Firms that make moulds, boat parts and large furniture want to print them from plastic pellets, because filament is too slow and too dear at that size. They need a robot printing cell: an industrial arm that carries a pellet extruder over a flat bed, with a station for the operator. It runs for whole shifts in a heated hall, in a locked room, and must stop safely from the operator's station.

Finished parts and formwork are clamped with tooling that the customers own, and other heads are sometimes hung on the arm. Pellets come from the customer's dryer through a 38 mm hose. The supply is 400 V three-phase, with cooling water at 4 bar.

This is a premium product: cost matters, but after stiffness and uptime. The maker is a machine builder with saws, sheet and plate cutting, presses, welding, machining, grinding and painting, and has foundries, moulders, forges, platers and drive suppliers within reach.

| Target or limit | Value |
|---|---|
| Yearly volume | 25 cells |
| Printed part | 3.6 x 1.8 m, 1 m high |
| Nozzle tilt for overhangs, mid-bed | 40° |
| Output | 50 kg/h |
| Barrel temperature | up to 400 °C |
| Payload at the flange | 220 kg, centre up to 140 mm ahead |
| Tool interface | ISO 9409-1-160-6-M10 |
| Clamping holes | 16 mm at 50 mm pitch |
| Load on the bed | 2 t, evenly spread |
| Bed top above floor | 450 mm at most |
| Floor space | 7 x 7 m |
| Mass without control cabinet | 7 t at most |

# The design

## What the bed asks of the arm

The nozzle must reach every point of 3.6 x 1.8 m, from the bed to 1 m above it, with the barrel upright. The head puts the nozzle 590 mm ahead of the wrist centre and 1,020 below it, so the wrist works between 1.4 and 2.4 m above the floor. A shoulder at 1,770 lies inside that band. Hence the 576 riser under the arm.

There are two load cases. One is 220 kg with its centre 140 ahead of the flange. The other is the print head: about 125 kg, 270 ahead.

## Main choices

| Question | Chosen | Rejected, and why |
|---|---|---|
| Cover the bed's length | Arm on a floor track, 4 m of travel | Fixed arm: the far corner is 3.2 m from its axis. The lower arm would lean 83°, past its 75° range |
| Drive the forearm | Motor at the shoulder, crank and rod | Motor at the elbow: J2 would then hold the payload's whole moment, 220 x 9.81 x 2.7 m = 5.8 kNm, against 5.0 rated |
| Drive the wrist | Three motors behind the elbow, nested shafts | Motors on the wrist: 27 kg at 1.25 m adds 0.3 kNm to J3, which has 0.1 to spare |
| Bed surface | Four laser-cut plates on a welded frame | One machined table: 4 m long, with 3,200 holes to drill |

The lower arm is 1,100 long. The forearm is 1,230, offset 250. With arm and crank at their closest, 20°, the wrist comes no nearer the shoulder than 0.66 m. Facing outward at the bed's level, the nozzle therefore stays at least 1.5 m from J1. The bed's near strip is printed at a radius of 1.65 m, with J1 turned about 58° and the carriage 1.4 m along the track.

## Torque, axis by axis

| Axis | Needs | Rated / peak |
|---|---|---|
| Track | 2.8 t at 2 m/s²: 5.6 kN, from the peak, for the 0.4 s to full speed | 5.5 / 13.5 kN |
| J1 | about 4,000 kg m² stretched out; the peak gives about 2 rad/s² | 3.1 / 7.8 kNm |
| J2 | 530 kg at the elbow: 530 x 9.81 x 1.1 x sin 75° = 5.5 kNm, plus 0.9 for the arm, less 2.6 from the balancer | 5.0 / 13.5 kNm |
| J3 | load 220 x 9.81 x 1.67 = 3.6 kNm, plus 1.3 for the wrist | 5.0 / 13.5 kNm |
| J4, J5 | 220 x 9.81 x 0.41 = 885 Nm, about 940 with the wrist's nose | 950 / 1,900 Nm |
| J6 | 220 kg, up to 0.29 m off its axis | 640 / 1,750 Nm |

Link masses are estimates. J2 would exceed its rating without the gas balancer, which pulls 12 kN on a lever of 0.215 m. The reducers are rated 5.4 kNm at the shoulder and 1.0 kNm at the wrist, so the motors set the limit there.

## The rod's pull, and where it closes

The crank is 400 long. At J3's peak and 20° from the arm's line, the rod pulls 13.5 / (0.4 x sin 20°) = 99 kN. Carried by the reducers, that would tilt both. The crank is therefore journalled in the arm's own hub, in a crossed roller bearing in the rod's plane. Its outer ring floats 1 mm each way, so the two reducers do not fight along the axis.

At the other end of the range the rod's line passes 137 mm from the shoulder axis, and the hub's radius is 168. A straight rod would strike it, so the rod is bowed outward by 130 and made up to 166 deep to carry the bending.

## A track too long to mill

The frame is two 120 x 180 tubes, 5.98 m long, on nine sleepers. Rails and rack lie in beds of levelling resin, set level on jack screws, which takes up 3 mm of bow each way. A 20:1 gearbox and an 80 mm pinion give 3,600 / 60 / 20 x π x 80 = 750 mm/s. An overrun brings ½ x 2,800 x 0.75² = 790 J and some more from the rotor. Each buffer takes 1,600 J.

## Melting pellets at the end of an arm

The screw is 39.8 across, with 21 diameters of flight. Its channel closes from 6.4 to 2.9 deep. At 200 rpm the shallow end drags about 70 litres an hour; back pressure takes some of it, so I expect about 60 kg/h.

The barrel is hardened stainless steel with a ground bore. Our grinder reaches six diameters deep, so the barrel is a feed length and three sections of 160, centred by spigots and drawn up by four studs. A neck of 54 diameter keeps heat from the water-cooled feed throat: 25 W/mK x 1,030 mm² / 40 mm = 0.6 W/K.

A burst plug opens at 500 bar. On the 40 bore that is 63 kN. The barrel's four studs are drawn up with 100 kN together, and the thrust housing's eight M10 screws with 30 kN each.

## Materials and processes at 25 a year

| Pieces | Material | Process and what it asks |
|---|---|---|
| Base, turret, arm, crank, rod, elbow, forearm, wrist | ductile iron | sand cast: 2° draft, 3 mm stock on machined faces |
| Track and bed frames | S235 tube and bar | sawn, welded, painted |
| Carriage, riser | S235 plate | cut; carriage ground, riser faced after welding |
| Bed plates | S355, 12 mm | laser cut with all clamping holes, blackened |
| Pins, shafts, bearing cartridges | C45 | turned, journals ground |
| Wrist covers | A356 | sand cast |
| Head plates, reducer caps, throat | 6061-T6 | cut or sawn, milled; caps turned |
| Screw, nozzle, adapter | 42CrMo4 | turned; screw hardened, ground, chromed |
| Barrel | 420 | turned, hardened, ground |
| Guards, mast | 304 | laser cut and bent; nose shroud spun |

A pattern pays for itself on curved, hollow links even at 25 a year. Where the shape is flat or straight, plate and tube are cheaper.

Motors, reducers, gearboxes, rails, rack, bearings, belts, mitre gears, balancer, heaters, sensors and operator panels are bought.

## Lines and hoses

An energy chain behind the track feeds the carriage. Twelve lines and the pellet hose rise through J1's 110 mm hollow, held by a split bush. Three lines end at the turret's motors; the other nine and the hose run along the lower arm. A slack loop under its hub pays out as the arm leans forward. The pellet hose parts at two couplings, so its middle length, which wears, can be drawn out alone.

## Building and servicing it

1. Weld, anchor and level the track; bed the rails and rack.
2. Add carriage, riser, track drive, base and turret.
3. Journal the crank in the arm, hang both between the turret's cheeks, and push the reducers in from outside.
4. Pin the elbow to the arm and add its lever and the rod. Build forearm and wrist on a bench and bolt them on, then the belts and motors.
5. Bolt the head's adapter and back plate to the flange. Build the extruder on a bench, outward from its mounting plate, and join the two plates with the gussets.
6. Lay the lines, level the bed, bolt down the kiosk and master the axes with pins and gauges.

The elbow's two belts are checked through capped windows. The bellows peel off for access to the rails.

## Against the brief

| Target | Verdict |
|---|---|
| 3.6 x 1.8 x 1 m | Met within the axis ranges: the far strip leans the lower arm 56° of its 75°, and the near strip is reached as above; hose clearance to be tested |
| 40° tilt | Met mid-bed along the track, by rolling J6, with J5 bent 107° of the bare wrist's 120°; other directions and hoses to be tested |
| 50 kg/h | To be tested; 60 expected |
| 400 °C | To be tested; 9.1 kW of heaters |
| 220 kg at 140 mm | Not shown: at rest J3, J4 and J5 use 98 to 99 % of their rating, and that on estimated link masses |
| Flange | Met: six M10 on a 160 circle, a 100 H7 recess and a 10 mm dowel hole |
| Clamping holes | Met: 16 mm at 50 mm pitch, all open below. The frame's flat bars, 20 wide and 100 deep, stand on edge between the rows and leave 7 beside each hole; tubes 100 wide would block about four holes in ten |
| 2 t on the bed | Met with all eight feet bearing: a rib bears 0.8 N/mm at most and sags 5 x 0.8 x 1,900⁴ / (384 x 210,000 x 1.67 million) = 0.4 mm; a long beam, with 2.45 N/mm over the 1,300 between its legs, sags 0.3 |
| Bed top 450 mm | Met: 370 |
| 7 x 7 m | Met while printing: track 6.0 m long; about 5.6 m across with the arm leaning back. Stretched out, the nozzle reaches 3.3 m from J1 with the barrel upright and 3.9 m with it swung forward, so the drives' safe zone must limit the swing; to be tested |
| 7 t | Met on an estimate of 6.2 t |
| Stop from the station | Two-channel button that cuts the drives and sets the brakes; to be tested |
| Stiffness | Open: the nozzle's give, from track to wrist, must be worked out and then measured |
| Uptime over whole shifts | No lives are worked out yet; bearings, belts, screw and hoses need them |
| Supply, water, pellets | 400 V motors and a 38 mm hose are drawn; the throat's water circuit is to be tested at 4 bar |
| Cost | Not costed |

The weak spots stay open. J3, J4 and J5 have almost no continuous reserve at full payload, and the print head alone takes three quarters of J4's and J5's rating. Before release the links must be weighed and these torques summed again; an axis left without reserve needs a stronger motor, and J4 and J5 a stronger reducer too. J5's wrist belt pulls 620 N at the peak, and its supplier must confirm the roughly 700 I count on. The arm's hinges have no mechanical buffers and rely on the controller. If that fails, the arm can strike someone in the room, and end stops would not prevent it, since people beside the bed stand within its working range: before release the room's door switch and area scanner must be shown to halt a print before anyone comes within reach. Against overruns J1, J2 and J3 need fixed stops with buffers, sized and tested at full speed; they will cost J1 some of its swing. The model does not have these stops yet. The bed is not machined flat and the head carries no probe, so the bed's heights must be taken with a dial gauge held at the nozzle and entered in the controller before printing.

design.py (build123d, millimetres) builds the pieces and their assembly, and ends with product, the parts list, where each made piece names the folder of its shop programs. Its other words: bodies: what moves as one, the first standing still; joins: how the copies of a body hold; joints: a tree, each at 0 in the pose drawn; stops: copies that meet at the end of a range; loops: pins that close a linkage; couples: gears, screws, belts and cables; cables: drawn only; order: each copy with the way it comes from, and how far; show: about six seconds of the product at work; stands: false if it is held, hung or bolted down; mounted: what a wall, door or bench holds; slings: cloth or cord fast to two bodies; yearly: how many are made in a year; spec: the ratings, loads, sizes and flows of such a product; drives: what moves each axis; tools: tool points with their payload. Part 1 of 5:

FILE: design.py
"""Pellet printing cell: a parallel-link six-axis arm on a floor track, its extruder, print bed and kiosk."""
import math
from bisect import bisect
from collections import defaultdict, namedtuple
from contextlib import contextmanager
from functools import cache
from itertools import accumulate

from build123d import *


# ================================================================ main sizes
TRACK_ENDS, TRAVEL = (-3080, 2900), (-1900, 2100)  # near end and travel
CARRIAGE_Z, CARRIAGE_T, CARRIAGE_Y, CARRIAGE_W = 315, 49, (-670, 420), 906  # 50 plate, ground on both faces
RISER_H, RISER_W = 576, 690
SHOULDER_X, SHOULDER_H = 400, 830  # J1 to J2
ARM_L, CRANK_L = 1100, 400  # the parallelogram's sides
ELBOW_OFFSET, FOREARM_L, FLANGE_L = 250, 1230, 270
HEAD_X, HEAD_UP, NOZZLE_Z = 320, 10, -1030  # flange to barrel axis and mounting plate; plate to nozzle tip
ARM_LEAN, FOREARM_RISE = 70, 5
BED_W, BED_L, BED_H, BED_AT = 2000, 4000, 370, (1780, 20)
KIOSK_AT, KIOSK_TURN = (3900, 1900), 145

STOCK, DRAFT = 3, 2  # castings: machining stock, degrees; the patterns' fillets in inside corners are left out
SLIP, TIGHT, LEAD_IN = 0.05, 0.02, 0.6  # off a spigot, onto a pressed shaft, chamfer
EDGE_BREAK = 0.3  # brushed off every sawn, laser-cut and plasma-cut edge before the coat; left out of the solids
K5, N7, P7 = 0.01, 0.015, 0.035  # onto a ball bearing's journal or a motor's shaft; off a ball bearing's seat; off a roller bearing's
PITCH = {3: 0.5, 4: 0.7, 5: 0.8, 6: 1, 8: 1.25, 10: 1.5, 12: 1.75, 16: 2, 20: 2.5, 24: 3}
CLEAR = {3: 3.4, 4: 4.5, 5: 5.5, 6: 6.6, 8: 9, 10: 11, 12: 13.5, 16: 17.5, 20: 22}
FINE = 1.5  # pitch of glands, plugs and water fittings
SENSOR_D, SENSOR_PITCH = 18, 1  # proximity sensors, IEC 60947-5-2
CENTRE = ((0, 0),)
SUB = Mode.SUBTRACT


# ================================================================ features
def facing(way, x=0, y=0, z=0):
    """A frame at that point whose z looks that way."""
    normal = [(way[1] == a) * (1 if way[0] == "+" else -1) for a in "XYZ"]
    return Plane((x, y, z), x_dir=(0, 1, 0) if way[1] == "X" else (1, 0, 0), z_dir=normal).location


def up(z):
    return Pos(0, 0, z)


def under(z):
    return facing("-Z", z=z)


def polar(r, angle):
    return r * math.cos(math.radians(angle)), r * math.sin(math.radians(angle))


def bolt_circle(d, count, first=None):
    return [polar(d / 2, (180 / count if first is None else first) + 360 * k / count) for k in range(count)]


def corners(w, h, x=0, y=0):
    return [(x + i * w / 2, y + j * h / 2) for i, j in ((1, 1), (-1, 1), (-1, -1), (1, -1))]


def row(pitch, count, middle=0):
    return [middle + pitch * (k - (count - 1) / 2) for k in range(count)]


def disc(d, x=0, y=0):
    return Face(Wire.make_circle(d / 2, Plane((x, y, 0))))


def outline(points, r=0):
    face = Face(Wire.make_polygon([(x, y, 0) for x, y in points]))
    face = face if face.normal_at().Z > 0 else Face(Wire.make_polygon([(x, y, 0) for x, y in points[::-1]]))
    return face.fillet_2d(r, face.vertices()) if r else face


def oblong(w, h, r=0, x=0, y=0):
    return outline(corners(w, h, x, y), r)


def hull(a, b):
    """Two circles (x, y, r) and their tangents."""
    aim = math.degrees(math.atan2(b[1] - a[1], b[0] - a[0]))
    spread = math.degrees(math.acos((a[2] - b[2]) / math.dist(a[:2], b[:2])))
    on = lambda c, angle: Vector(c[0], c[1]) + Vector(polar(c[2], aim + angle))
    return Face(Wire([Edge.make_three_point_arc(on(a, spread), on(a, 180), on(a, -spread)), Edge.make_line(on(a, -spread), on(b, -spread)),
                      Edge.make_three_point_arc(on(b, -spread), on(b, 0), on(b, spread)), Edge.make_line(on(b, spread), on(a, spread))]))


def pierced(face, *openings):
    return Face(face.outer_wire(), [o.outer_wire() for o in openings])


def prism(face, z0, z1):
    return Solid.extrude(up(z0) * face, (0, 0, z1 - z0))


def rod(d, z0, z1, x=0, y=0):
    return Solid.make_cylinder(d / 2, z1 - z0, Plane((x, y, z0)))


def ring(d, bore, z0, z1):
    return prism(pierced(disc(d), disc(bore)), z0, z1)


def block(x0, x1, y0, y1, z0, z1):
    return Solid.make_box(x1 - x0, y1 - y0, z1 - z0, Plane((x0, y0, z0)))


def mound(face, height, edge=0, draft=DRAFT):
    """A drafted extrusion with a rounded crown."""
    solid = Solid.extrude_taper(face, (0, 0, height), draft)
    return solid.fillet(edge, solid.faces().sort_by(Axis.Z)[-1].edges()) if edge else solid


def paddle(face, z0, z1, edge, draft=DRAFT):
    """A cast boss, drafted both ways from the parting at z = 0."""
    return mound(face, z1, edge, draft).fuse(mound(face, -z0, edge, draft).mirror(Plane.XY))


def revolved(points, r=0):
    """A solid about z from its section (radius, z)."""
    return Solid.revolve(Plane.XZ * outline(points, r), 360, Axis.Z)


def steps(z, *lengths):
    """The section of a stepped shaft or bore from z: each length is (diameter, z where it ends)."""
    starts = [z, *(end for _, end in lengths)]
    return [p for (d, end), start in zip(lengths, starts) for p in ((d / 2, start), (d / 2, end))]


def turned(outside, inside=None, edge=LEAD_IN):
    """A turned solid between two sections that rise in z, with a chamfer on every square outside edge."""
    points = [Vector(p) for p in outside + (inside or [(0, outside[0][1]), (0, outside[-1][1])])[::-1]]
    section = []
    for before, p, after in zip(points[-1:] + points, points, points[1:] + points[:1]):
        a, b = (p - before).normalized(), (after - p).normalized()
        size = min(edge, 0.45 * (p - before).length, 0.45 * (after - p).length)
        section += [p - a * size, p + b * size] if p.X > 0 and a.cross(b).Z > 0.99 else [p]
    return revolved([(p.X, p.Y) for p in section])


def keyway(shaft, z0, z1, play=0.0):
    """DIN 6885 key on +x, or with play its groove in the hub."""
    width = 8 if shaft <= 30 else 10 if shaft <= 38 else 12
    return block(0, shaft / 2 + 3 + 6 * play, -(width + play) / 2, (width + play) / 2, z0, z1)


# An involute spline on a tube's end: teeth, a neck for the hob to run out, and a pilot that is pressed into the hub and centres it.
Splines = namedtuple("Splines", "teeth pilot")
SPLINE_MODULE, SPLINE_ANGLE, SPLINE_L, SPLINE_NECK, SPLINE_PILOT = 0.6, 20, 16, 10, 12
SOCKET_L = SPLINE_L + SPLINE_NECK + SPLINE_PILOT


def spline_d(spline, modules=0):
    """The diameter so many modules outside the pitch circle."""
    return SPLINE_MODULE * (spline.teeth + 2 * modules)


def spline_section(spline, root=-1.25, tip=1, play=0.0):
    """Each flank is an arc through three points of its involute."""
    involute, pressure = lambda angle: math.tan(angle) - angle, math.radians(SPLINE_ANGLE)

    def spot(modules, side, k):
        d = spline_d(spline, modules)
        half = math.pi / 2 / spline.teeth + involute(pressure) - involute(math.acos(spline_d(spline) * math.cos(pressure) / d)) + play / d
        return polar(d / 2, 360 * k / spline.teeth + side * math.degrees(half))
    flanks = [Edge.make_three_point_arc(*(spot(modules, side, k) for modules in (tip, 0, root)[::side])) for k in range(spline.teeth) for side in (-1, 1)]
    return Face(Wire([edge for a, b in zip(flanks, flanks[1:] + flanks[:1]) for edge in (a, Edge.make_line(a @ 1, b @ 0))]))


def spline_blank(spline, end):
    """The last lengths of a shaft that ends at this z."""
    return (spline.pilot + TIGHT, end - SPLINE_L - SPLINE_NECK), (spline_d(spline, -1.3), end - SPLINE_L), (spline_d(spline, 1), end)


def spline_gaps(spline, end):
    return prism(pierced(disc(spline.pilot + 1), spline_section(spline, tip=1.1)), end - SPLINE_L, end)


def spline_socket(spline, floor):
    """What a hub leaves free for it, with a relief at the floor that the shaft's end bears on."""
    return [rod(spline.pilot, floor, floor + 2), prism(spline_section(spline, -1, 1.2, SLIP), floor + 2, floor + SPLINE_L), rod(spline.pilot, floor + SPLINE_L, floor + SOCKET_L)]


# A machined feature, in a frame whose z looks out of the metal. face: a ring from bore to d (or a rectangle d) cleared depth above the frame;
# bore, fit (blind, reamed), seat (H7 with a lead-in): opened from a cored bore; drill, sink (flat bottom), cone (countersunk), ream, pin (blind, reamed in a jig), tap (blind), nut (tapped through);
# laser: cut with the blank.
Cut = namedtuple("Cut", "kind at d depth spots bore pitch", defaults=(CENTRE, 0, 0))


def cutter(cut):
    if isinstance(cut.d, tuple):
        return prism(oblong(*cut.d), *((0, cut.depth) if cut.kind == "face" else (-cut.depth, cut.depth)))
    if cut.kind == "face":
        return ring(cut.d, cut.bore, 0, cut.depth) if cut.bore else rod(cut.d, 0, cut.depth)
    r, pitch = cut.d / 2, cut.pitch or PITCH.get(cut.d, 0)
    wall = {"seat": [(r, -cut.depth), (r, -LEAD_IN), (r + 2 * LEAD_IN, LEAD_IN)],
            "fit": [(r - 0.25, -cut.depth), (r - 0.25, LEAD_IN - cut.depth), (r, LEAD_IN - cut.depth), (r, 0.5)],
            "cone": [(r, -cut.depth), (r, r - cut.bore / 2), (cut.bore / 2 + 1, 1)],
            "tap": [(r - pitch / 2, -cut.depth - 2 * pitch), (r - pitch / 2, -cut.depth), (r, -cut.depth), (r, 0.5)],
            "sink": [(r, -cut.depth), (r, 2 * STOCK)], "laser": [(r, -cut.depth), (r, cut.depth)]}.get(cut.kind, [(r, -cut.depth), (r, 0.5)])
    return revolved([(0, wall[0][1]), *wall, (0, wall[-1][1])])


def machine(cuts):
    """Takes these features out of the part that is being built."""
    for batch in ([c for c in cuts if c.kind == "face"], [c for c in cuts if c.kind != "face"]):
        if batch:
            add([c.at * Pos(*spot) * tool for c in batch for tool in [cutter(c)] for spot in c.spots], mode=SUB)


def counterbored(at, screw, through, spots, depth=None):
    depth = depth or screw + 1
    return [Cut("sink", at, {6: 11, 8: 15, 10: 18, 12: 20, 16: 26, 20: 33}[screw], depth, spots), Cut("drill", at * up(-depth), CLEAR[screw], through - depth, spots)]


def cross_hole(z, across, d=5):
    return Cut("drill", facing("+X", across / 2, 0, z), d, across)


# Bent sheet: the line through the middle of its thickness, in x and y, drawn from z0 to z1.
Fold = namedtuple("Fold", "t radius path z0 z1")


def folded(fold):
    with BuildSketch() as section:
        with BuildLine():
            FilletPolyline(*fold.path, radius=fold.radius + fold.t / 2)
        trace(line_width=fold.t)
    return prism(section.face(), fold.z0, fold.z1)


def on_leg(fold, leg, side=1):
    """A frame on the face of a leg, at its start, with x along it; side 1 is the face to the left of the line."""
    a, b = Vector(fold.path[leg]), Vector(fold.path[leg + 1])
    normal = Vector(0, 0, side).cross(b - a).normalized()
    return Plane(a + normal * fold.t / 2, x_dir=b - a, z_dir=normal).location


def box_tube(w, h, wall, length):
    """Hollow section along z, about its middle."""
    return prism(pierced(oblong(w, h, 2 * wall), oblong(w - 2 * wall, h - 2 * wall, wall)), -length / 2, length / 2)


# ---------------------------------------------------------------- sculpted bodies
def cross_section(x, y0, y1, z0, z1, n, slope):
    """The outline across x: y0 to y1 wide at the parting, z0 to z1 high; n: 2 an ellipse, 6 nearly square. Both halves lean in by slope, the draft."""
    y, half, edges = (y0 + y1) / 2, (y1 - y0) / 2, []
    for high in (z1, z0):
        lean = min(slope * abs(high), 0.6 * half)
        turns = [k * math.pi / 400 for k in range(401)]
        rise = [abs(math.sin(t)) ** (2 / n) if 0 < k < 400 else 0 for k, t in enumerate(turns)]
        fine = [Vector(x, y + (half - lean * r) * math.copysign(abs(math.cos(t)) ** (2 / n), math.cos(t)), high * r) for t, r in zip(turns, rise)]
        run = [0, *accumulate((b - a).length for a, b in zip(fine, fine[1:]))]
        spots = [(bisect(run, s := run[-1] * k / 16) - 1, s) for k in range(1, 16)]
        points = [fine[0], *(fine[i] + (fine[i + 1] - fine[i]) * ((s - run[i]) / (run[i + 1] - run[i])) for i, s in spots), fine[-1]]
        ways = [Vector(0, -lean, way * high).normalized() * (run[-1] / 16) for way in (1, -1)]
        edges.append(Edge.make_spline(points, ways, parameters=list(range(17)), scale=False))
    return Wire(edges)


def even(rows, count=20):
    """Rows at even steps, on curves that pass through the given ones without overshoot."""
    gaps = [math.hypot(b[0] - a[0], max(abs(v - u) for u, v in zip(a[1:5], b[1:5]))) for a, b in zip(rows, rows[1:])]
    rates = [[(v - u) / h for u, v in zip(a, b)] for a, b, h in zip(rows, rows[1:], gaps)]
    slopes = [rates[0], *([2 * p * q / (p + q) if p * q > 0 else 0 for p, q in zip(a, b)] for a, b in zip(rates, rates[1:])), rates[-1]]
    out = []
    for i in range(count):
        s, k = i * sum(gaps) / (count - 1), 0
        while k < len(gaps) - 1 and s > gaps[k]:
            s, k = s - gaps[k], k + 1
        t, h = s / gaps[k], gaps[k]
        out.append([(1 + 2 * t) * (1 - t) ** 2 * a + t * (1 - t) ** 2 * h * p + t * t * (3 - 2 * t) * b + t * t * (t - 1) * h * q
                    for a, b, p, q in zip(rows[k], rows[k + 1], slopes[k], slopes[k + 1])])
    return out


def body(rows):
    """A smooth solid along x through rows (x, y0, y1, z0, z1, n), drafted from z = 0."""
    rows = even(rows)
    near = [(rows[max(k - 1, 0)], rows[min(k + 1, len(rows) - 1)]) for k in range(len(rows))]
    steep = [min(math.hypot(1, max(abs(b[1] - a[1]), abs(b[2] - a[2])) / (b[0] - a[0])), 4) for a, b in near]
    return Solid.make_loft([cross_section(*r, math.tan(math.radians(DRAFT)) * s) for r, s in zip(rows, steep)])


# ================================================================ standard parts
# Cap screws are 12.9 and set with thread locker; screws and nuts on the barrel are heat-resistant, and set with paste.
def make_screw(d, length):
    with BuildPart() as screw:
        add(revolved([(0, -length), (d / 2 - 0.6, -length), (d / 2, 0.6 - length), (d / 2, 0), (HEAD_D[d] / 2, 0), (HEAD_D[d] / 2, 0.9 * d), (HEAD_D[d] / 2 - 0.1 * d, d), (0, d)]))
        add(prism(outline(bolt_circle(0.95 * d, 6)), 0.45 * d, d), mode=SUB)
    return screw.part


HEAD_D = {3: 5.5, 4: 7, 5: 8.5, 6: 10, 8: 13, 10: 16, 12: 18, 16: 24, 20: 30}


def make_button_screw(d, length):
    r, h = {4: 3.8, 5: 4.75, 6: 5.25}[d], 0.55 * d
    with BuildPart() as screw:
        add(revolved([(0, -length), (d / 2, -length), (d / 2, 0), (r, 0), (r, 0.15 * h), (0.9 * r, 0.4 * h), (0.42 * r, h), (0, h)]))
        add(prism(outline(bolt_circle(0.68 * d, 6)), 0.4 * h, h), mode=SUB)
    return screw.part


def make_sunk_screw(d, length):
    with BuildPart() as screw:
        add(revolved([(0, -length), (d / 2, -length), (d / 2, -0.62 * d), (1.12 * d, 0), (0, 0)]))
        add(prism(outline(bolt_circle(0.72 * d, 6)), -0.44 * d, 0), mode=SUB)
    return screw.part


def make_nut(d):
    flats, height = {6: (10, 5.2), 10: (16, 8.4), 16: (24, 14.8), 20: (30, 18)}[d]
    with BuildPart() as nut:
        add(prism(pierced(outline(bolt_circle(flats / math.cos(math.pi / 6), 6, 0)), disc(d)), 0, height))
    return nut.part


CLINCH = {4: (5.4, 7.9), 5: (6.4, 8.7)}  # shank, body


def make_clinch_nut(d):
    with BuildPart() as nut:
        add([ring(CLINCH[d][0], d, -0.9, 0), ring(CLINCH[d][1], d, 0, 2)])
    return nut.part


def make_spring_pin(d, length):
    """ISO 8752, drawn as it sits; free it is 0.4 to 0.8 larger."""
    with BuildPart() as pin:
        add(turned(steps(0, (d + 2 * TIGHT, length)), steps(0, (0.6 * d, length)), 0.3))
        add(block(0, d, -0.15, 0.15, 0, length), mode=SUB)
    return pin.part


def make_o_ring(bore, cord):
    with BuildPart() as seal:
        Torus((bore + cord) / 2, cord / 2)
    return seal.part


def make_screw_plug(reach):
    with BuildPart() as plug:
        add(turned(steps(-reach, (12, 0), (17, 5))))
        add(prism(outline(bolt_circle(7, 6)), -2, 5), mode=SUB)
    return plug.part


OUTLET_D, OUTLET_PITCH, OUTLET_L = 8, 1, 8


def make_outlet_plug():
    """DIN 906; it ends just under the surface."""
    with BuildPart() as plug:
        add(turned(steps(-OUTLET_L, (OUTLET_D, 0))))
        add(prism(outline(bolt_circle(4.6, 6)), -4, 0), mode=SUB)
    return plug.part


EYE_REACH = 27


def make_lifting_eye():
    """DIN 580, M16."""
    with BuildPart() as eye:
        add(revolved([(0, -EYE_REACH), *steps(-EYE_REACH, (16, 0), (35, 8)), (12, 12), (0, 12)]))
        with Locations(facing("+X", z=31.5 + LEAD_IN)):
            Torus(24.5, 7)
    return eye.part


LUG_END = facing("+X", 22, 0, 4)


def make_earth_lug():
    """A ring terminal with its toothed washer."""
    with BuildPart() as lug:
        add([ring(12, 6.4, 0, 2), block(4, 14, -3, 3, 0, 2), LUG_END * rod(7, -11, 0)])
    return lug.part


def make_dowel(d, length):
    with BuildPart() as dowel:
        add(turned(steps(0, (d, length)), edge=d / 10))
    return dowel.part


DIAMOND_D, DIAMOND_L, DIAMOND_LAND, DIAMOND_W = 10, 10, 2.5, 8  # shank and head are each so long; the head is so wide across its relief


def make_diamond_pin(head=DIAMOND_L):
    """The round shank is pressed in. The head bears on two lands, on y, and leaves its hole 0.1 each way along x."""
    half = [(DIAMOND_LAND / 2, -DIAMOND_D / 2), (DIAMOND_W / 2, 0), (DIAMOND_LAND / 2, DIAMOND_D / 2)]
    with BuildPart() as pin:
        add(turned(steps(-DIAMOND_L, (DIAMOND_D + TIGHT, 0), (DIAMOND_D - SLIP, head)), edge=1))
        add(prism(pierced(disc(2 * DIAMOND_D), outline(half + [(-x, -y) for x, y in half])), 0, head), mode=SUB)
    return pin.part


# bore, outside, width; NNF: sealed double-row roller bearings; RE: sealed crossed rollers, with a two-piece inner ring; 32010: tapered rollers
BEARINGS = {"6002": (15, 32, 9), "6702": (15, 21, 4), "6802": (15, 24, 5), "6805": (25, 37, 7), "6007": (35, 62, 14), "61811": (55, 72, 9), "61818": (90, 115, 13),
            "RE15030": (150, 230, 30), "NNF5005": (25, 47, 30), "NNF5008": (40, 68, 38), "NNF5010": (50, 80, 40), "32010": (50, 80, 20)}


def make_bearing(size, inner):
    bore, outside, width = BEARINGS[size]
    r, back = (bore + 0.32 * (outside - bore)) / 2 + (0 if inner else 0.04), 0.5 * (size[0] == "N" and not inner)
    race = [(r, back), (r, width / 2 - 0.8), (r + 0.6, width / 2), (r, width / 2 + 0.8), (r, width - back)]
    with BuildPart() as bearing:
        add(turned(race, steps(0, (bore, width)), 0.3) if inner else turned(steps(back, (outside, width - back)), race, 0.3))
    return bearing.part


PLUG_THREAD, PLUG_L, GLAND_L = 25, 62, 30
SENSOR_CABLE, PROBE_CABLE, SERVO_CABLE, HEATER_CABLE = 10, 12, 16, 18  # the head's four cables; the probes' is for the thermocouples
CONNECTOR_CUTOUT, CONNECTOR_SCREWS, CONNECTOR_FLANGE, CONNECTOR_L = (35, 82), corners(32, 103), 4.5, 120  # heavy-duty connector, size 16 B
TWIN_ENTRIES = [(0, y) for y in row(44, 2)]


def make_plug():
    """Keyed M23 bulkhead socket with its plug mated."""
    with BuildPart() as plug:
        add(turned(steps(-12, (PLUG_THREAD, 0), (34, 5), (26, 16), (31, 38), (26, PLUG_L))))
    return plug.part


def make_cable_gland():
    with BuildPart() as gland:
        add(turned(steps(-12, (PLUG_THREAD, 0), (33, 5), (26, 10), (31, GLAND_L)), steps(-12, (HEATER_CABLE, GLAND_L))))
    return gland.part


def make_base_connector(entries=CENTRE, gland=34):
    """The bulkhead housing with its hood mated, and the two levers that latch it."""
    with BuildPart() as connector:
        add([prism(oblong(34, 78), -5, 0), prism(oblong(43, 113, 4), 0, CONNECTOR_FLANGE), prism(oblong(41, 91, 4), CONNECTOR_FLANGE, 29), up(29) * mound(oblong(43, 93, 7), 72, 3)])
        add([rod(gland, 100, CONNECTOR_L, *p) for p in entries])
        add([facing("+X", 0, y, z) * rod(8, -28, 28) for y in row(56, 2) for z in (18, 42)])
        add([block(x - 1.5, x + 1.5, y - 9, y + 9, 10, 62) for x in row(50, 2) for y in row(56, 2)])
        add([rod(CLEAR[4], 0, CONNECTOR_FLANGE, *p) for p in CONNECTOR_SCREWS], mode=SUB)
    return connector.part


def make_plug_nut():
    with BuildPart() as nut:
        add(prism(pierced(outline(bolt_circle(35, 6)), disc(PLUG_THREAD)), 0, 6))
    return nut.part


def make_sensor(d, reach, length):
    """A screw-in sensor or hose fitting: thread, hexagon and body."""
    with BuildPart() as sensor:
        add(turned(steps(-reach, (d, length))))
        add(prism(outline(bolt_circle(1.6 * d, 6)), 0, 0.4 * d))
    return sensor.part


def make_grease_nipple():
    """DIN 71412, M6."""
    with BuildPart() as nipple:
        add([turned(steps(-5, (6, 3), (4, 6), (6.5, 10)), edge=1), prism(outline(bolt_circle(8, 6)), 0, 3)])
    return nipple.part


def grease_way(at, depth):
    return [Cut("drill", at, 3, depth), Cut("tap", at, 6, 7)]


def make_lip_seal(shaft, seat, width):
    """DIN 3760, drawn as it is before the shaft spreads its lip."""
    lip = shaft / 2 - 0.3
    with BuildPart() as seal:
        add(revolved([(seat / 2 + 0.1, 0), (seat / 2 + 0.1, width), (shaft / 2 + 0.5, width), (lip, 1.5), (lip, 0)]))
    return seal.part


# ================================================================ servo motors: IEC 60072 flange on z = 0, shaft toward -z, plug on +x
Motor = namedtuple("Motor", "name square spigot circle screw shaft shaft_l length flange kg rating")
MAIN_MOTOR = Motor("Main motor", 190, 180, 215, 12, 38, 80, 340, 16, 34, "7 kW, 27 Nm rated, 72 Nm peak, 3400 rpm, oil-tight shaft")
MID_MOTOR = Motor("Track motor", 155, 130, 165, 10, 32, 58, 260, 14, 17, "4 kW, 12 Nm rated, 30 Nm peak, 3600 rpm")
SCREW_MOTOR = MID_MOTOR._replace(name="Extruder motor", kg=19, rating="6 kW, 20 Nm rated, 45 Nm peak, 3000 rpm")
WRIST_MOTOR = Motor("Wrist motor", 115, 95, 130, 8, 24, 50, 240, 12, 9, "2.5 kW, 8 Nm rated, 22 Nm peak, 3200 rpm")
MOTORS = (MAIN_MOTOR, MID_MOTOR, SCREW_MOTOR, WRIST_MOTOR)
SPIGOT_L, MAIN_CAP = 4, 164  # the main motors have a square cap over brake and encoder
MOTOR_SEAL = (MAIN_MOTOR.shaft, 52, 7)  # shaft, seat, width: the main motors' shafts stand in their reducers' oil or grease
CASE_GAP, SPIGOT_GAP = 3, 2.3  # squeeze the O-rings of 4 and 3 by a quarter


def motor_screws(m):
    return bolt_circle(m.circle, 4)


def shaft_thread(m):
    """DIN 332 centre thread."""
    return Cut("tap", under(-m.shaft_l), *((12, 28) if m.shaft > 30 else (8, 19)))


def motor_plug(m):
    return 0.4 * m.square + 36, 0, 0.88 * m.length


def motor_flat(m, square):
    """Half of what is left of a square's side when its corners clear the flange's screws."""
    return m.circle / 2 ** 0.5 - square / 2 - 1.3 * m.screw


def motor_section(m, square):
    a, b = square / 2, motor_flat(m, square)
    return outline([(a, b), (b, a), (-b, a), (-a, b), (-a, -b), (-b, -a), (b, -a), (a, -b)])


def make_motor_housing(m):
    a, b, back = m.square / 2, motor_flat(m, m.square), 0.72 * m.length
    with BuildPart() as housing:
        add(prism(oblong(m.square, m.square, m.screw + 2), 0, m.flange))
        add(prism(motor_section(m, m.square), m.flange, back))
        add([turned(steps(-SPIGOT_L, (m.spigot - SLIP, 1))), ring(0.8 * m.square - 8 + TIGHT, 0.68 * m.square, back, back + 6)])
        add([Rot(0, 0, turn) * block(a - 3, a, y - 2, y + 2, 0.16 * m.length, 0.62 * m.length) for turn in (0, 90, 180, 270) for y in row(b / 2, 3)], mode=SUB)
        add([rod(0.86 * m.square, 0.1 * m.length, 0.66 * m.length), rod(2 * m.shaft, 0.04 * m.length, back), rod(m.shaft + 1, -SPIGOT_L, back)], mode=SUB)
        machine([Cut("drill", up(m.flange), CLEAR[m.screw], m.flange, motor_screws(m))])
        if m is MAIN_MOTOR:
            machine([Cut("seat", under(-SPIGOT_L), *MOTOR_SEAL[1:])])
    return housing.part


def make_motor_bearing(m):
    with BuildPart() as bearing:
        add(ring(2 * m.shaft, m.shaft + 0.08, 0, 0.06 * m.length))
    return bearing.part


def make_motor_stator(m):
    with BuildPart() as stator:
        add(ring(0.86 * m.square, 0.5 * m.square, 0.19 * m.length, 0.57 * m.length))
        add(ring(0.76 * m.square, 0.54 * m.square, 0.13 * m.length, 0.63 * m.length))
    return stator.part


def make_motor_rotor(m):
    collar, l = m.shaft + 8, m.length
    with BuildPart() as rotor:
        add(turned(steps(-m.shaft_l, (m.shaft + K5, 0.1 * l + 0.1), (collar, 0.19 * l), (0.5 * m.square - 2, 0.57 * l), (collar, 0.66 * l - 0.1), (m.shaft + K5, 0.82 * l), (10, 0.93 * l))))
        add(keyway(m.shaft, 4 - m.shaft_l, -SPIGOT_L - 8))
        machine([shaft_thread(m)])
    return rotor.part


def make_motor_brake(m):
    with BuildPart() as brake:
        add(turned(steps(0.72 * m.length, (0.66 * m.square, 0.79 * m.length), (0.56 * m.square, 0.81 * m.length), (0.66 * m.square, 0.83 * m.length)),
                   steps(0.72 * m.length, (m.shaft + 1, 0.83 * m.length))))
    return brake.part


def make_motor_encoder(m):
    with BuildPart() as encoder:
        add(ring(58, 10.5, 0.83 * m.length, 0.95 * m.length))
    return encoder.part


def make_motor_cap(m):
    reach, _, z = motor_plug(m)
    with BuildPart() as cap:
        if m is MAIN_MOTOR:
            add(up(0.72 * m.length) * mound(motor_section(m, MAIN_CAP), 0.28 * m.length, 5))
        else:
            add(turned(steps(0.72 * m.length, (0.8 * m.square, m.length)), edge=5))
        add(facing("+X", z=z) * turned(steps(0.3 * m.square, (24, reach - 26), (28, reach - 10), (22, reach))))
        add(rod(0.8 * m.square - 8, 0.72 * m.length, m.length - 5), mode=SUB)
    return cap.part


# ================================================================ two-stage cycloidal reducers: output face on z = 0, input toward +z
Reducer = namedtuple("Reducer", "name flange spigot output length flange_z circle screw count post_r post_spread bolt crank_r sun hollow ratio kg rating")
J1_REDUCER = Reducer("Base reducer", 480, 420, 380, 130, (55, 85), 450, 12, 16, 155, 18, 20, 130, 190, 110, 200, 95, "3100 Nm rated, 7800 Nm peak")
MAIN_REDUCER = Reducer("Shoulder reducer", 325, 284, 240, 130, (65, 90), 304, 12, 12, 88, 14, 20, 72, 54, 0, 221, 52, "5400 Nm rated, 13500 Nm peak")
WRIST_REDUCER = Reducer("Wrist reducer", 208, 170, 140, 76, (26, 46), 190, 8, 12, 52, 14, 12, 45, 40, 0, 101, 13, "1000 Nm rated, 2500 Nm peak")
RECESS = {J1_REDUCER: 5, MAIN_REDUCER: 5, WRIST_REDUCER: 4}  # how deep the output sits in its link
RACES, DISCS, BOLT_FACE, PLANETS = (0.16, 0.6), (0.32, 0.46), 0.8, (0.82, 0.92)  # as shares of the length


def case_screws(r, first=None):
    return bolt_circle(r.circle, r.count, first)


def output_bolts(r):
    return [polar(r.post_r, 60 + 120 * k + side * r.post_spread) for k in range(3) for side in (-1, 1)]


def cranks(r):
    return bolt_circle(2 * r.crank_r, 3, 0)


def case_bore(r):
    return (r.spigot + r.output) / 2


def race_d(r):
    return r.output - (r.spigot - r.output) / 4


CASE_THREADS = [Cut("nut", up(WRIST_REDUCER.flange_z[1]), 8, 20, case_screws(WRIST_REDUCER, 0))]
J1_OUTPUT_THREADS = [Cut("tap", under(0), 20, 35, output_bolts(J1_REDUCER))]
J6_OUTPUT_THREADS = [Cut("tap", under(0), 12, 18, bolt_circle(76, 6))]
OUTPUT_DOWEL = [(56, 0)]  # each wrist output is centred by its spigot and clocked by a diamond pin; its six M12 hold 2000 Nm or more by friction alone
J1_MOTOR_X, J1_PINION_D, J1_WHEEL_W, J1_GEAR_ROOM, J1_TUBE_D = -J1_REDUCER.post_r, 54, 16, 29, 130  # the hollow reducer's first stage lies in its output face, next to the motor
J1_WHEEL_D = 2 * J1_REDUCER.post_r - J1_PINION_D - 1
TUBE_SEAL = (J1_REDUCER.hollow + 8, 140, 12)  # shaft, seat, width: shuts the grease room where the centre tube turns in the bottom cover
TUBE_SEAL_Z = J1_REDUCER.length + 2 - TUBE_SEAL[2]


def planet_d(r):
    return 2 * r.crank_r - r.sun - 1


def grease_port(r):
    return Rot(0, 0, 180 + 90 / r.count) * facing("+X", r.flange / 2, 0, sum(r.flange_z) / 2)


# A wrist reducer is greased with its outlet open, across the gears from the nipple: air and old grease leave there, and it is shut with the room three quarters full.
GREASE_OUTLET = Rot(0, 0, 180) * grease_port(WRIST_REDUCER)
OUTLET_CUTS = [Cut("drill", GREASE_OUTLET, 6, (WRIST_REDUCER.flange - WRIST_REDUCER.output) / 2), Cut("tap", GREASE_OUTLET, OUTLET_D, OUTLET_L + 1, pitch=OUTLET_PITCH)]


def case_cuts(r):
    """The shoulder's reducers are filled through their motor flanges."""
    return [] if r is MAIN_REDUCER else grease_way(grease_port(r), (r.flange - r.output) / 2) + (CASE_THREADS + OUTLET_CUTS) * (r is WRIST_REDUCER)


def make_reducer_case(r):
    with BuildPart() as case:
        add(turned(steps(RECESS[r] + 1, (r.spigot - SLIP, r.flange_z[0]), (r.flange, r.flange_z[1]), (r.spigot - SLIP, r.length)),
                   steps(RECESS[r] + 1, (case_bore(r), 0.3 * r.length), (r.output + 1, RACES[1] * r.length), (case_bore(r), r.length))))
        if r.hollow:
            add([ring(r.spigot - 4, case_bore(r) + 2, r.length, r.length + 2), ring(r.spigot - 4, r.hollow + 8.4, r.length + 2, r.length + 6)])
            add(ring(TUBE_SEAL[1] + 12, TUBE_SEAL[1], TUBE_SEAL_Z, r.length + 2))
        machine([Cut("drill", up(r.flange_z[1]), CLEAR[r.screw], r.flange_z[1] - r.flange_z[0], case_screws(r)), *case_cuts(r)])
    return case.part


def make_reducer_carrier(r, threads=None):
    l = r.length
    with BuildPart() as carrier:
        add(turned(steps(0, (r.output - SLIP, RACES[0] * l - 0.05), (race_d(r) - 0.08, 0.31 * l))))
        add(turned(steps(0.59 * l, (race_d(r) - 0.08, 0.74 * l + 0.05), (r.output, BOLT_FACE * l))))
        add([rod(1.6 * r.bolt, 0.3 * l, 0.6 * l, *p) for p in output_bolts(r)])
        if r.hollow:
            add(rod(r.hollow + 8, 1, l + 6))
            add([ring(J1_WHEEL_D + 5, J1_TUBE_D, 0, J1_GEAR_ROOM), rod(J1_PINION_D + 4, 0, J1_GEAR_ROOM, J1_MOTOR_X), *(rod(planet_d(r) + 4, 0, J1_GEAR_ROOM, *p) for p in cranks(r))], mode=SUB)
        add([rod(r.hollow or r.sun + 2, 0, l + 6), *(rod(0.07 * r.output, 0.2 * l, l, *p) for p in cranks(r))], mode=SUB)
        machine(threads or [Cut("drill", up(BOLT_FACE * l), CLEAR[r.bolt], l, output_bolts(r))])
        if r is WRIST_REDUCER:
            machine([Cut("pin", under(0), 10, 11, OUTPUT_DOWEL), Cut("bore", under(0), r.sun + 10, 1)])
    return carrier.part


def make_reducer_bearing(r):
    with BuildPart() as bearing:
        add(ring(case_bore(r), race_d(r), 0, 0.14 * r.length))
    return bearing.part


def make_reducer_seal(r):
    """A radial lip seal, drawn as it is before the carrier spreads its lip."""
    seat, shaft, z0, z1 = case_bore(r) / 2, r.output / 2, RECESS[r] + 2, 0.15 * r.length
    lip = shaft - 0.14 * (seat - shaft)
    with BuildPart() as seal:
        add(revolved([(seat, z0), (seat, z1), (lip, z1), (lip, z1 - 1.5), (shaft + 0.5, z0)]))
    return seal.part


def make_reducer_cap(r):
    """Shuts the carrier's middle on the output side."""
    with BuildPart() as cap:
        add(rod(r.sun + 2 + 2 * TIGHT, 1, 8))
        add(rod(r.sun - 3, 2.5, 8), mode=SUB)
    return cap.part


def make_reducer_disc(r):
    with BuildPart() as wheel:
        add(rod(r.output - 1, 0, 0.12 * r.length))
        add([rod(max(r.hollow + 14, r.sun + 3), 0, r.length), *(rod(1.85 * r.bolt, 0, r.length, *p) for p in output_bolts(r)),
             *(rod(0.14 * r.output, 0, r.length, *p) for p in cranks(r))], mode=SUB)
    return wheel.part


def make_reducer_crank(r):
    """A crankshaft with its planet wheel."""
    l, journal = r.length, 0.07 * r.output
    throws = (journal, DISCS[0] * l), (2 * journal, 0.58 * l), (journal, PLANETS[0] * l)
    section = steps(J1_WHEEL_W + 1, (planet_d(r), J1_GEAR_ROOM - 1), *throws) if r.hollow else steps(0.2 * l, *throws, (planet_d(r), PLANETS[1] * l))
    with BuildPart() as crank:
        add(revolved([(0, section[0][1]), *section, (0, section[-1][1])]))
    return crank.part


def make_centre_gear():
    r = J1_REDUCER
    with BuildPart() as gear:
        add(turned(steps(1, (J1_WHEEL_D, J1_WHEEL_W), (r.sun, J1_GEAR_ROOM)), steps(1, (J1_TUBE_D, J1_GEAR_ROOM))))
    return gear.part


def keyed_bore(m, seat):
    """What a hub leaves free for a motor's shaft and key, and for the draw bolt that bears at seat."""
    bolt = shaft_thread(m).d
    return [rod(m.shaft + K5 + TIGHT, -m.shaft_l, 0), keyway(m.shaft, -m.shaft_l, 0, SLIP), rod(CLEAR[bolt], seat, 0), rod(HEAD_D[bolt] + 2, seat - 2 * bolt, seat)]


def make_motor_gear(section, seat, m=MAIN_MOTOR):
    """A reducer's or gearbox's input gear, in the motor's frame. It slides onto the keyed shaft, so no press loads the motor's bearings."""
    with BuildPart() as gear:
        add(turned(section))
        add(keyed_bore(m, seat), mode=SUB)
    return gear.part


J1_GEAR, SHOULDER_GEAR = steps(-93, (J1_PINION_D, -12)), steps(-90, (MAIN_REDUCER.sun, -12))
TRACK_GEAR, EXTRUDER_GEAR = steps(-110, (46, -10)), steps(-66, (46, -10))
J1_BOLT, SHOULDER_BOLT, PULLEY_BOLT, TRACK_BOLT, EXTRUDER_BOLT = (-93, 35), (-90, 30), (-63, 25), (-88, 50), (-66, 30)  # draw bolts: seat, length


# ================================================================ track
TRACK_L, TRACK_MID = TRACK_ENDS[1] - TRACK_ENDS[0], sum(TRACK_ENDS) / 2
GAUGE, BEAM, TIE = 580, (120, 180, 12), (160, 100, 10)
PAD_H, PAD_X = 15, 390
SLEEPER, SLEEPER_X, SLEEPERS = (200, 40), (-800, 430), row(680, 9, TRACK_MID)
BEAM_Z = PAD_H + SLEEPER[1]
BETWEEN_BEAMS = GAUGE - BEAM[0]
RAIL_SEAT, RAIL_L, RAIL_MID, RAIL_H, RAIL_W = (80, 15), 5350, -20, 38, 45
# The frame is too long to mill, so rails and rack lie in beds of levelling resin, which take up 3 of bow each way. The jack screws are set to one level,
# the resin is spread, and the rail is laid on them and lined up; once hard, the bed and its shoulders are the datum, and the screws are drawn up
RESIN_T, LEDGE, JACK_L = 5, 5, 12
RAIL_Z = BEAM_Z + BEAM[1] + RAIL_SEAT[1] + RESIN_T
RAIL_SCREWS, RAIL_JACKS = [(0, y) for y in row(105, 51)], [(0, y) for y in row(525, 10)]
BLOCKS, BLOCK_SCREWS = corners(GAUGE, 840, 0, sum(CARRIAGE_Y) / 2), corners(100, 80)
RACK, RACK_L, RACK_MID, PINION_D = 40, 4400, -460, 80  # module 4, 20 teeth; rack and pinion are drawn to their pitch lines, without teeth
RACK_SEAT = (50, 40)
RACK_X, RACK_Z = RACK_SEAT[0] - (RACK + BETWEEN_BEAMS) / 2, RAIL_Z - RACK
RACK_SCREWS, RACK_JACKS = [(0, y) for y in row(320, 14)], [(0, y) for y in row(640, 7)]
PINION_AT = (RACK_X + (RACK + PINION_D) / 2, -560)
STRIKER, STRIKER_AT = (120, 180, 150), (80, sum(CARRIAGE_Y) / 2)
BUFFER_D, BUFFER_L, BUFFER_AT, STOP_T = 125, 100, (STRIKER_AT[0], 225), 40  # a buffer takes an overrun at full speed, and has room to bulge under the carriage
SWITCH_PAST, SWITCH_LEAD = 10, 120  # a limit switch trips so far past the end of the travel, and so far ahead of its buffer
OVERRUN = [end + side * (SWITCH_PAST + SWITCH_LEAD) for end, side in zip(TRAVEL, (-1, 1))]  # where the carriage meets the buffers
SWITCH_Y = BUFFER_L + SWITCH_LEAD
SWITCH_TAB, SWITCH_X, SWITCH_REACH, SWITCH_L, SWITCH_GAP = (50, SWITCH_Y + 30, 20), 110, 30, 30, 4  # the striker covers the switch up to the pressed buffer, without touching it
SWITCH_Z = CARRIAGE_Z - STRIKER[2] - SWITCH_GAP - SWITCH_L
# Each cover has 5900 of cloth. With a buffer pressed, one is 80 % open at most, and the other is shut to 200 or more over a stack of 154
BELLOWS_W, BELLOWS_Z, PLEAT, PLEATS, END_T = 900, (76, 355), 42, 64, 10
CHAIN_X, CHAIN_PITCH, CHAIN_W, CHAIN_H, CHAIN_START = -660, 130, 200, 70, 100
CHAIN_BEND, CHAIN_LOWER, CHAIN_LINKS, CHAIN_LIMIT = 8, 10, 26, 36  # links in the bend, below it and in all; degrees a link
TROUGH = Fold(3, 3, [(-115, 60), (-115, 1.5), (115, 1.5), (115, 60)], -150, 2300)
CHAIN_Z = BEAM_Z + TROUGH.t + CHAIN_H / 2 + 1
CHAIN_TOP = CHAIN_Z + CHAIN_PITCH / math.sin(math.pi / 2 / CHAIN_BEND)
CHAIN_END = CHAIN_START + CHAIN_PITCH * (CHAIN_LINKS - CHAIN_BEND - 2 * CHAIN_LOWER - 0.5)
CHAIN_SCREWS = row(140, 2)

SLEEPER_CUTS = [Cut("drill", up(SLEEPER[1]), CLEAR[20], SLEEPER[1], [(x, 0) for x in (-PAD_X, PAD_X)]), Cut("tap", up(SLEEPER[1]), 6, 14, [(CHAIN_X + x, 0) for x in CHAIN_SCREWS])]
RAIL_SEAT_CUTS = [Cut("nut", up(-RESIN_T), 12, RAIL_SEAT[1], RAIL_SCREWS), Cut("nut", up(-RESIN_T), 8, RAIL_SEAT[1], RAIL_JACKS)]
RACK_SEAT_CUTS = [Cut("tap", up(-RESIN_T), 10, 22, RACK_SCREWS), Cut("tap", up(-RESIN_T), 8, 14, RACK_JACKS)]
STOP_CUTS = [Cut("nut", up(STOP_T), 12, STOP_T, [BUFFER_AT])]
SWITCH_TAB_CUTS = [Cut("nut", up(0), SENSOR_D, SWITCH_TAB[2], [(0, SWITCH_Y)], pitch=SENSOR_PITCH)]
BLOCK_THREADS = [Cut("nut", up(CARRIAGE_Z - RAIL_Z), 12, 18, BLOCK_SCREWS)]
TROUGH_SCREWS = [(x, y) for x in CHAIN_SCREWS for y in SLEEPERS[1:5]]
CHAIN_ANCHOR = [(x, CHAIN_START - CHAIN_PITCH / 2) for x in CHAIN_SCREWS]
TROUGH_CUTS = [Cut("laser", facing("+Y", y=TROUGH.t), CLEAR[6], TROUGH.t, TROUGH_SCREWS + CHAIN_ANCHOR)]


def make_levelling_pad():
    with BuildPart() as pad:
        add(turned(steps(0, (100, 9), (70, PAD_H), (20, BEAM_Z + 26))))
    return pad.part


def make_sleeper():
    with BuildPart() as sleeper:
        add(block(*SLEEPER_X, -SLEEPER[0] / 2, SLEEPER[0] / 2, 0, SLEEPER[1]))
        machine(SLEEPER_CUTS)
    return sleeper.part


def make_track_beam():
    with BuildPart() as beam:
        add(box_tube(*BEAM, TRACK_L))
    return beam.part


def make_track_tie():
    with BuildPart() as tie:
        add(box_tube(*TIE, BETWEEN_BEAMS))
    return tie.part


def make_rail_seat():
    with BuildPart() as seat:
        add(prism(oblong(RAIL_SEAT[0], RAIL_L), -RESIN_T - RAIL_SEAT[1], -RESIN_T))
        machine(RAIL_SEAT_CUTS)
    return seat.part


def make_rack_seat():
    with BuildPart() as seat:
        add(prism(oblong(RACK_SEAT[0], RACK_L, x=(RACK - RACK_SEAT[0]) / 2), -RESIN_T - RACK_SEAT[1], -RESIN_T))
        machine(RACK_SEAT_CUTS)
    return seat.part


def resin_bed(face, width, screws, jacks):
    with BuildPart() as bed:
        add(prism(pierced(face, *screws, *(disc(8, *p) for p in jacks)), -RESIN_T, LEDGE))
        add(block(-width / 2, width / 2, -RAIL_L, RAIL_L, 0, LEDGE), mode=SUB)
    return bed.part


def make_rail_bed():
    return resin_bed(oblong(RAIL_SEAT[0] - 6, RAIL_L), RAIL_W, [disc(CLEAR[12], *p) for p in RAIL_SCREWS], RAIL_JACKS)


def make_rack_bed():
    return resin_bed(oblong(RACK_SEAT[0] - 2, RACK_L, x=(RACK - RACK_SEAT[0]) / 2), RACK - 1, [disc(CLEAR[10], *p) for p in RACK_SCREWS], RACK_JACKS)


def make_jack_screw():
    with BuildPart() as screw:
        add(turned(steps(-JACK_L, (8, 0))))
        add(prism(outline(bolt_circle(4.6, 6)), -4, 0), mode=SUB)
    return screw.part


STOP_PLATE = outline([(-BETWEEN_BEAMS / 2, 75), (BETWEEN_BEAMS / 2, 75), (BETWEEN_BEAMS / 2, 215), (200, 290), (-30, 290), (-90, 165), (-BETWEEN_BEAMS / 2, 165)])


def make_stop_plate():
    with BuildPart() as plate:
        add(prism(STOP_PLATE, 0, STOP_T))
        machine(STOP_CUTS)
    return plate.part


def make_switch_tab():
    w, l, t = SWITCH_TAB
    with BuildPart() as tab:
        add(block(-w / 2, w / 2, 0, l, -t, 0))
        machine(SWITCH_TAB_CUTS)
    return tab.part


def make_end_plate():
    with BuildPart() as plate:
        add(prism(oblong(BELLOWS_W + 6, BELLOWS_Z[1] - 42, 6, 0, BELLOWS_Z[1] / 2 + 24), 0, END_T))
    return plate.part


def make_buffer():
    with BuildPart() as buffer:
        add(turned(steps(-16, (12, 0), (BUFFER_D, BUFFER_L)), edge=1))
    return buffer.part


def rail_section(play=0.0):
    flank, waist = RAIL_W / 2 + play, 16 + play
    half = [(flank, 0), (flank, 12), (waist, 18), (waist, 22), (flank, 28), (flank, 34), (19 + play, RAIL_H + play)]
    return outline(half + [(-x, z) for x, z in half[::-1]])


def make_rail():
    with BuildPart() as rail:
        add(facing("-Y") * prism(rail_section(), -RAIL_L / 2, RAIL_L / 2))
        machine(counterbored(up(RAIL_H), 12, RAIL_H, RAIL_SCREWS, 17))
    return rail.part


def make_guide_block():
    top = CARRIAGE_Z - RAIL_Z
    with BuildPart() as guide:
        add([block(-43, 43, -70, 70, 10, top - 2), block(-60, 60, -52, 52, top - 18, top)])
        add(facing("-Y") * prism(rail_section(0.06), -70, 70), mode=SUB)
        machine(BLOCK_THREADS)
    return guide.part


def make_rack():
    with BuildPart() as rack:
        add(prism(oblong(RACK - 1, RACK_L), 0, RACK))
        machine(counterbored(up(RACK), 10, RACK, RACK_SCREWS))
    return rack.part


def make_bellows(length):
    """A pleated hood along z."""
    def fold(k):
        x, top, cloth = BELLOWS_W / 2 - PLEAT * (k % 2), BELLOWS_Z[1] - PLEAT * (k % 2), 1.2
        half = [(x, top), (x, BELLOWS_Z[0]), (x - cloth, BELLOWS_Z[0]), (x - cloth, top - cloth)]
        return [(side * x, y, length * k / 2 / PLEATS) for side in (1, -1) for x, y in half[::side]]
    folds = [fold(k) for k in range(2 * PLEATS + 1)]
    panels = [folds[0], folds[-1], *([a[i - 1], a[i], b[i], b[i - 1]] for a, b in zip(folds, folds[1:]) for i in range(8))]
    with BuildPart() as bellows:
        add(Solid(Shell([Face(Wire.make_polygon(p)) for p in panels])), clean=False)
    return bellows.part


def make_chain_trough():
    with BuildPart() as trough:
        add(folded(TROUGH))
        machine(TROUGH_CUTS)
    return trough.part


def make_chain_link(foot=0):
    """A link along y from its socket to its pin; an end link has one cross bar, as a foot on that side."""
    half, r, middle = CHAIN_W / 2, CHAIN_H / 2, CHAIN_PITCH / 2
    with BuildPart() as link:
        cheek = [ring(CHAIN_H, 20.3, half - 8, half), block(12, middle + 22, -r, r, half - 8, half), block(0, 12, 12, r, half - 8, half), block(0, 12, -r, -12, half - 8, half),
                 rod(CHAIN_H, half - 16, half - 8.3, CHAIN_PITCH), block(middle - 22, CHAIN_PITCH, -r, r, half - 16, half - 8.3), rod(20, half - 9, half, CHAIN_PITCH)]
        add([facing("+X") * solid for solid in cheek])
        mirror(about=Plane.YZ)
        add([block(-half, half, middle - 15, middle + 15, *sorted((side * 22, side * (r + 1 if foot else 29)))) for side in ([foot] if foot else [1, -1])])
        if foot:
            add([rod(CLEAR[6], -r - 1, r + 1, x, middle) for x in CHAIN_SCREWS], mode=SUB)
    return link.part


TERMINAL_BOX = (220, 260, 130)


def make_terminal_box():
    w, l, h = TERMINAL_BOX
    with BuildPart() as box:
        add([prism(oblong(w, l, 10, 0, -l / 2 - 20), 0, h - 20), prism(oblong(w + 6, l + 6, 12, 0, -l / 2 - 20), h - 20, h), block(-90, 90, -25, 15, 0, TROUGH.t)])
        add([rod(CLEAR[6], 0, 5, x) for x in CHAIN_SCREWS], mode=SUB)
    return box.part

# ================================================================ carriage and riser
DECK_Z = CARRIAGE_Z + CARRIAGE_T
RISER_T, RISER_WALL, RISER_BOX, RISER_RIB = 23, 20, 440, 670  # foot and top are faced after welding
RISER_INSIDE = RISER_H - 2 * RISER_T
RISER_BOLTS = corners(580, 580) + bolt_circle(580, 4, 0)
BASE_BOLTS = corners(620, 380) + corners(530, 530)
GEARBOX_SCREWS, GEARBOX_INPUT = corners(170, 170), facing("+X", 85, 0, 125)
GEARBOX_THREADS = [Cut("tap", GEARBOX_INPUT, MID_MOTOR.screw, 20, motor_screws(MID_MOTOR))]
STRIKER_SCREWS = corners(70, 120)
POST_H, POST_REACH, COUPLING_L, PELLET_HOSE = 146, 9, 110, 38  # the pellet hose parts at two couplings on posts
DECK_POST, RISER_HOSES = (-390, 60), (60, POST_H + 12 - RISER_T)  # the hoses go in by the riser's back, and rise to J1 in one wide bend
PUMP_AT, PUMP_SCREWS = (320, -470), [(0, y) for y in row(130, 2)]
EARTH_AT = (-400, -110)
DUCT, DUCT_L, DUCT_AT = (60, 35, 2), 1160, (410, 220)
DUCT_SCREWS = [(0, -500), (0, 130)]
APRON_H, APRON_T, APRON_SCREWS = 110, 3, row(320, 4, sum(CARRIAGE_Y) / 2)
LUBE_HOLES = [(215, -635), (215, -375), (215, 385), (-330, 385), (-330, -635)]
BRACKET = Fold(6, 8, [(-360, 3), (-500, 3), (-500, CHAIN_TOP - CHAIN_H / 2 - 4 - DECK_Z), (CHAIN_X - 105, CHAIN_TOP - CHAIN_H / 2 - 4 - DECK_Z)], -70, 28)
BRACKET_SCREWS = corners(50, 60, -405, 20)
BRACKET_CUTS = [Cut("laser", facing("+Y", y=BRACKET.t), CLEAR[8], BRACKET.t, BRACKET_SCREWS),
                Cut("nut", facing("+Y", CHAIN_X, BRACKET.path[-1][1] + BRACKET.t / 2), 6, BRACKET.t, [(x, 0) for x in CHAIN_SCREWS])]
DECK = up(CARRIAGE_T)
CARRIAGE_BLANK = pierced(oblong(CARRIAGE_W, CARRIAGE_Y[1] - CARRIAGE_Y[0], y=sum(CARRIAGE_Y) / 2), disc(134, *PINION_AT))  # 2 all round the gearbox's nose, to set the backlash
CARRIAGE_CUTS = [
    *counterbored(DECK, 12, CARRIAGE_T, [(x + u, y + v) for x, y in BLOCKS for u, v in BLOCK_SCREWS]),
    *counterbored(DECK * Pos(*STRIKER_AT), 16, CARRIAGE_T, STRIKER_SCREWS),
    Cut("tap", DECK, 20, 32, RISER_BOLTS), Cut("tap", DECK, 12, 14, [DECK_POST]), Cut("tap", DECK * Pos(*PINION_AT), 12, 24, GEARBOX_SCREWS), Cut("tap", DECK * Pos(0, CHAIN_END), 8, 18, BRACKET_SCREWS),
    Cut("tap", DECK * Pos(*PUMP_AT), 6, 14, PUMP_SCREWS), Cut("tap", DECK * Pos(*DUCT_AT), 6, 14, DUCT_SCREWS), Cut("tap", DECK, 6, 14, [EARTH_AT]), Cut("drill", DECK, 8, CARRIAGE_T, LUBE_HOLES),
    *(Cut("tap", facing(way, side * CARRIAGE_W / 2, 0, CARRIAGE_T / 2), 6, 12, [(y, 0) for y in APRON_SCREWS]) for way, side in (("+X", 1), ("-X", -1)))]
STRIKER_CUTS = [Cut("tap", up(0), 16, 32, STRIKER_SCREWS)]
DUCT_CUTS = [Cut("drill", facing("+Y", y=y), d, DUCT[2], DUCT_SCREWS) for y, d in ((DUCT[1] / 2, 12), (DUCT[2] - DUCT[1] / 2, CLEAR[6]))]
RISER_STOCK = 2
RISER_FOOT_CUTS = [Cut("drill", under(0), CLEAR[20], RISER_T, RISER_BOLTS)]
RISER_TOP_CUTS = [Cut("nut", up(RISER_T), 20, RISER_T, BASE_BOLTS)]


def make_carriage():
    with BuildPart() as carriage:
        add(prism(CARRIAGE_BLANK, 0, CARRIAGE_T))
        machine(CARRIAGE_CUTS)
    return carriage.part


def make_apron():
    with BuildPart() as apron:
        add(prism(pierced(oblong(CARRIAGE_Y[1] - CARRIAGE_Y[0], APRON_H, 4, sum(CARRIAGE_Y) / 2, (CARRIAGE_T - APRON_H) / 2), *(disc(CLEAR[6], y) for y in APRON_SCREWS)), 0, APRON_T))
    return apron.part


def make_striker():
    with BuildPart() as striker:
        add(prism(oblong(*STRIKER[:2]), -STRIKER[2], 0))
        machine(STRIKER_CUTS)
    return striker.part


def make_cable_duct():
    with BuildPart() as duct:
        add(box_tube(*DUCT, DUCT_L))
        machine(DUCT_CUTS)
    return duct.part


def make_chain_bracket():
    with BuildPart() as bracket:
        add(folded(BRACKET))
        machine(BRACKET_CUTS)
    return bracket.part


PINION_Z = RACK_Z - DECK_Z
PINION_THREAD = [Cut("tap", under(PINION_Z), 12, 28)]


def make_track_gearbox():
    """Right-angle planetary gearbox, 20:1."""
    with BuildPart() as case:
        add([prism(oblong(200, 200, 14), 0, 16), rod(150, 16, 50), prism(oblong(140, 156, 8), 47, 203), GEARBOX_INPUT * prism(oblong(156, 146, 12), -30, 0), rod(130, -85, 0)])
        add([rod(40.1, -85, 0), rod(90.2, -40.1, 100.1), GEARBOX_INPUT * rod(46.4, -110, 0), rod(44, 100, 125), GEARBOX_INPUT * rod(MID_MOTOR.spigot, -SPIGOT_L - 1, 0)], mode=SUB)
        machine([Cut("drill", up(16), CLEAR[12], 16, GEARBOX_SCREWS), Cut("sink", up(203), 22, 187, GEARBOX_SCREWS), *GEARBOX_THREADS])
    return case.part


def make_track_gearbox_shaft():
    with BuildPart() as shaft:
        add(turned(steps(PINION_Z, (40 + TIGHT, -40), (90, 100), (42, 101.85))))
        add(keyway(40, PINION_Z + 2, PINION_Z + RACK - 2))
        machine(PINION_THREAD)
    return shaft.part


def make_pinion():
    with BuildPart() as pinion:
        add(turned(steps(0, (PINION_D, RACK)), steps(0, (40, RACK))))
        add(keyway(40, 0, RACK, SLIP), mode=SUB)
    return pinion.part


def make_grease_pump():
    with BuildPart() as pump:
        add([prism(oblong(70, 150, 8), 0, 6), prism(oblong(90, 100, 14), 6, 130), turned(steps(130, (104, 160), (78 + TIGHT, 172)), edge=2)])
        add([rod(CLEAR[6], 0, 6, *p) for p in PUMP_SCREWS], mode=SUB)
    return pump.part


def make_grease_cup():
    with BuildPart() as cup:
        add(turned(steps(160, (84, 285)), edge=8))
        add(rod(78, 160, 274), mode=SUB)
    return cup.part


RISER_PLATE = pierced(oblong(RISER_W, RISER_W, 15), disc(340))


def make_riser_foot():
    with BuildPart() as plate:
        add(prism(RISER_PLATE, 0, RISER_T))
        machine(RISER_FOOT_CUTS)
    return plate.part


def make_riser_top():
    with BuildPart() as plate:
        add(prism(RISER_PLATE, 0, RISER_T))
        machine(RISER_TOP_CUTS)
    return plate.part


def make_riser_wall(width=RISER_RIB):
    with BuildPart() as wall:
        add(block(-width / 2, width / 2, 0, RISER_INSIDE, 0, RISER_WALL))
    return wall.part


def make_riser_web():
    return make_riser_wall(RISER_BOX - RISER_WALL)


def make_riser_back():
    with BuildPart() as web:
        add(make_riser_web())
        add(prism(Pos(*RISER_HOSES) * hose_opening(), 0, RISER_WALL), mode=SUB)
    return web.part


def make_hose_coupling():
    """A cam-lock coupling along x, on its post; both halves drawn as one piece."""
    half = COUPLING_L / 2
    with BuildPart() as coupling:
        add([turned(steps(-POST_REACH, (12, 0), (20, POST_H))), prism(outline(bolt_circle(25, 6)), 4, 16)])
        add(facing("+X", z=POST_H) * turned(steps(-half, (46, -25), (60, 25), (46, half)), edge=2))
        add([block(-20, 40, y - 4, y + 4, POST_H - 6, POST_H + 6) for y in row(64, 2)])
        add(facing("+X", z=POST_H) * rod(PELLET_HOSE, -half, half), mode=SUB)
    return coupling.part


RIB_W = (RISER_RIB - RISER_BOX - RISER_WALL) / 2


def make_riser_rib():
    return make_riser_wall(RIB_W)


# ================================================================ base
J1_FACE = 275  # the J1 reducer's output, above the base's feet
BASE_TOP, BASE_FOOT = J1_FACE - J1_REDUCER.flange_z[1], 30
PANEL, PANEL_SIZE, PANEL_T = facing("-X", -348, 0, 100), (266, 126), 6
PANEL_SCREWS, PANEL_PLUGS = corners(246, 102), [(x, 0) for x in row(60, 4)]
BASE_CUTS = [
    Cut("face", under(0), (130, 584), STOCK + 1, [(-290, 0), (290, 0)]),
    Cut("face", up(BASE_TOP), 500, STOCK + 1, bore=400), Cut("seat", up(BASE_TOP), J1_REDUCER.spigot, 42, bore=J1_REDUCER.spigot - 2 * STOCK),
    Cut("tap", up(BASE_TOP), 12, 26, case_screws(J1_REDUCER)),
    Cut("face", PANEL, (300, 160), STOCK + 1), Cut("tap", PANEL, 6, 12, PANEL_SCREWS)]
LIFTING_POINTS = corners(380, 620)  # the whole arm is slung from four M20 eyes here, 1200 kg each
# The encoders are mastered in the pose drawn: there a pin goes through a pair of holes on J1, J2 and J3, and a bridge gauge sits in a pair on J4, J5 and J6
MASTER_PIN, GAUGE_PIN, J1_MASTER, SHOULDER_MASTER = 8, 6, (-260, 0), 178
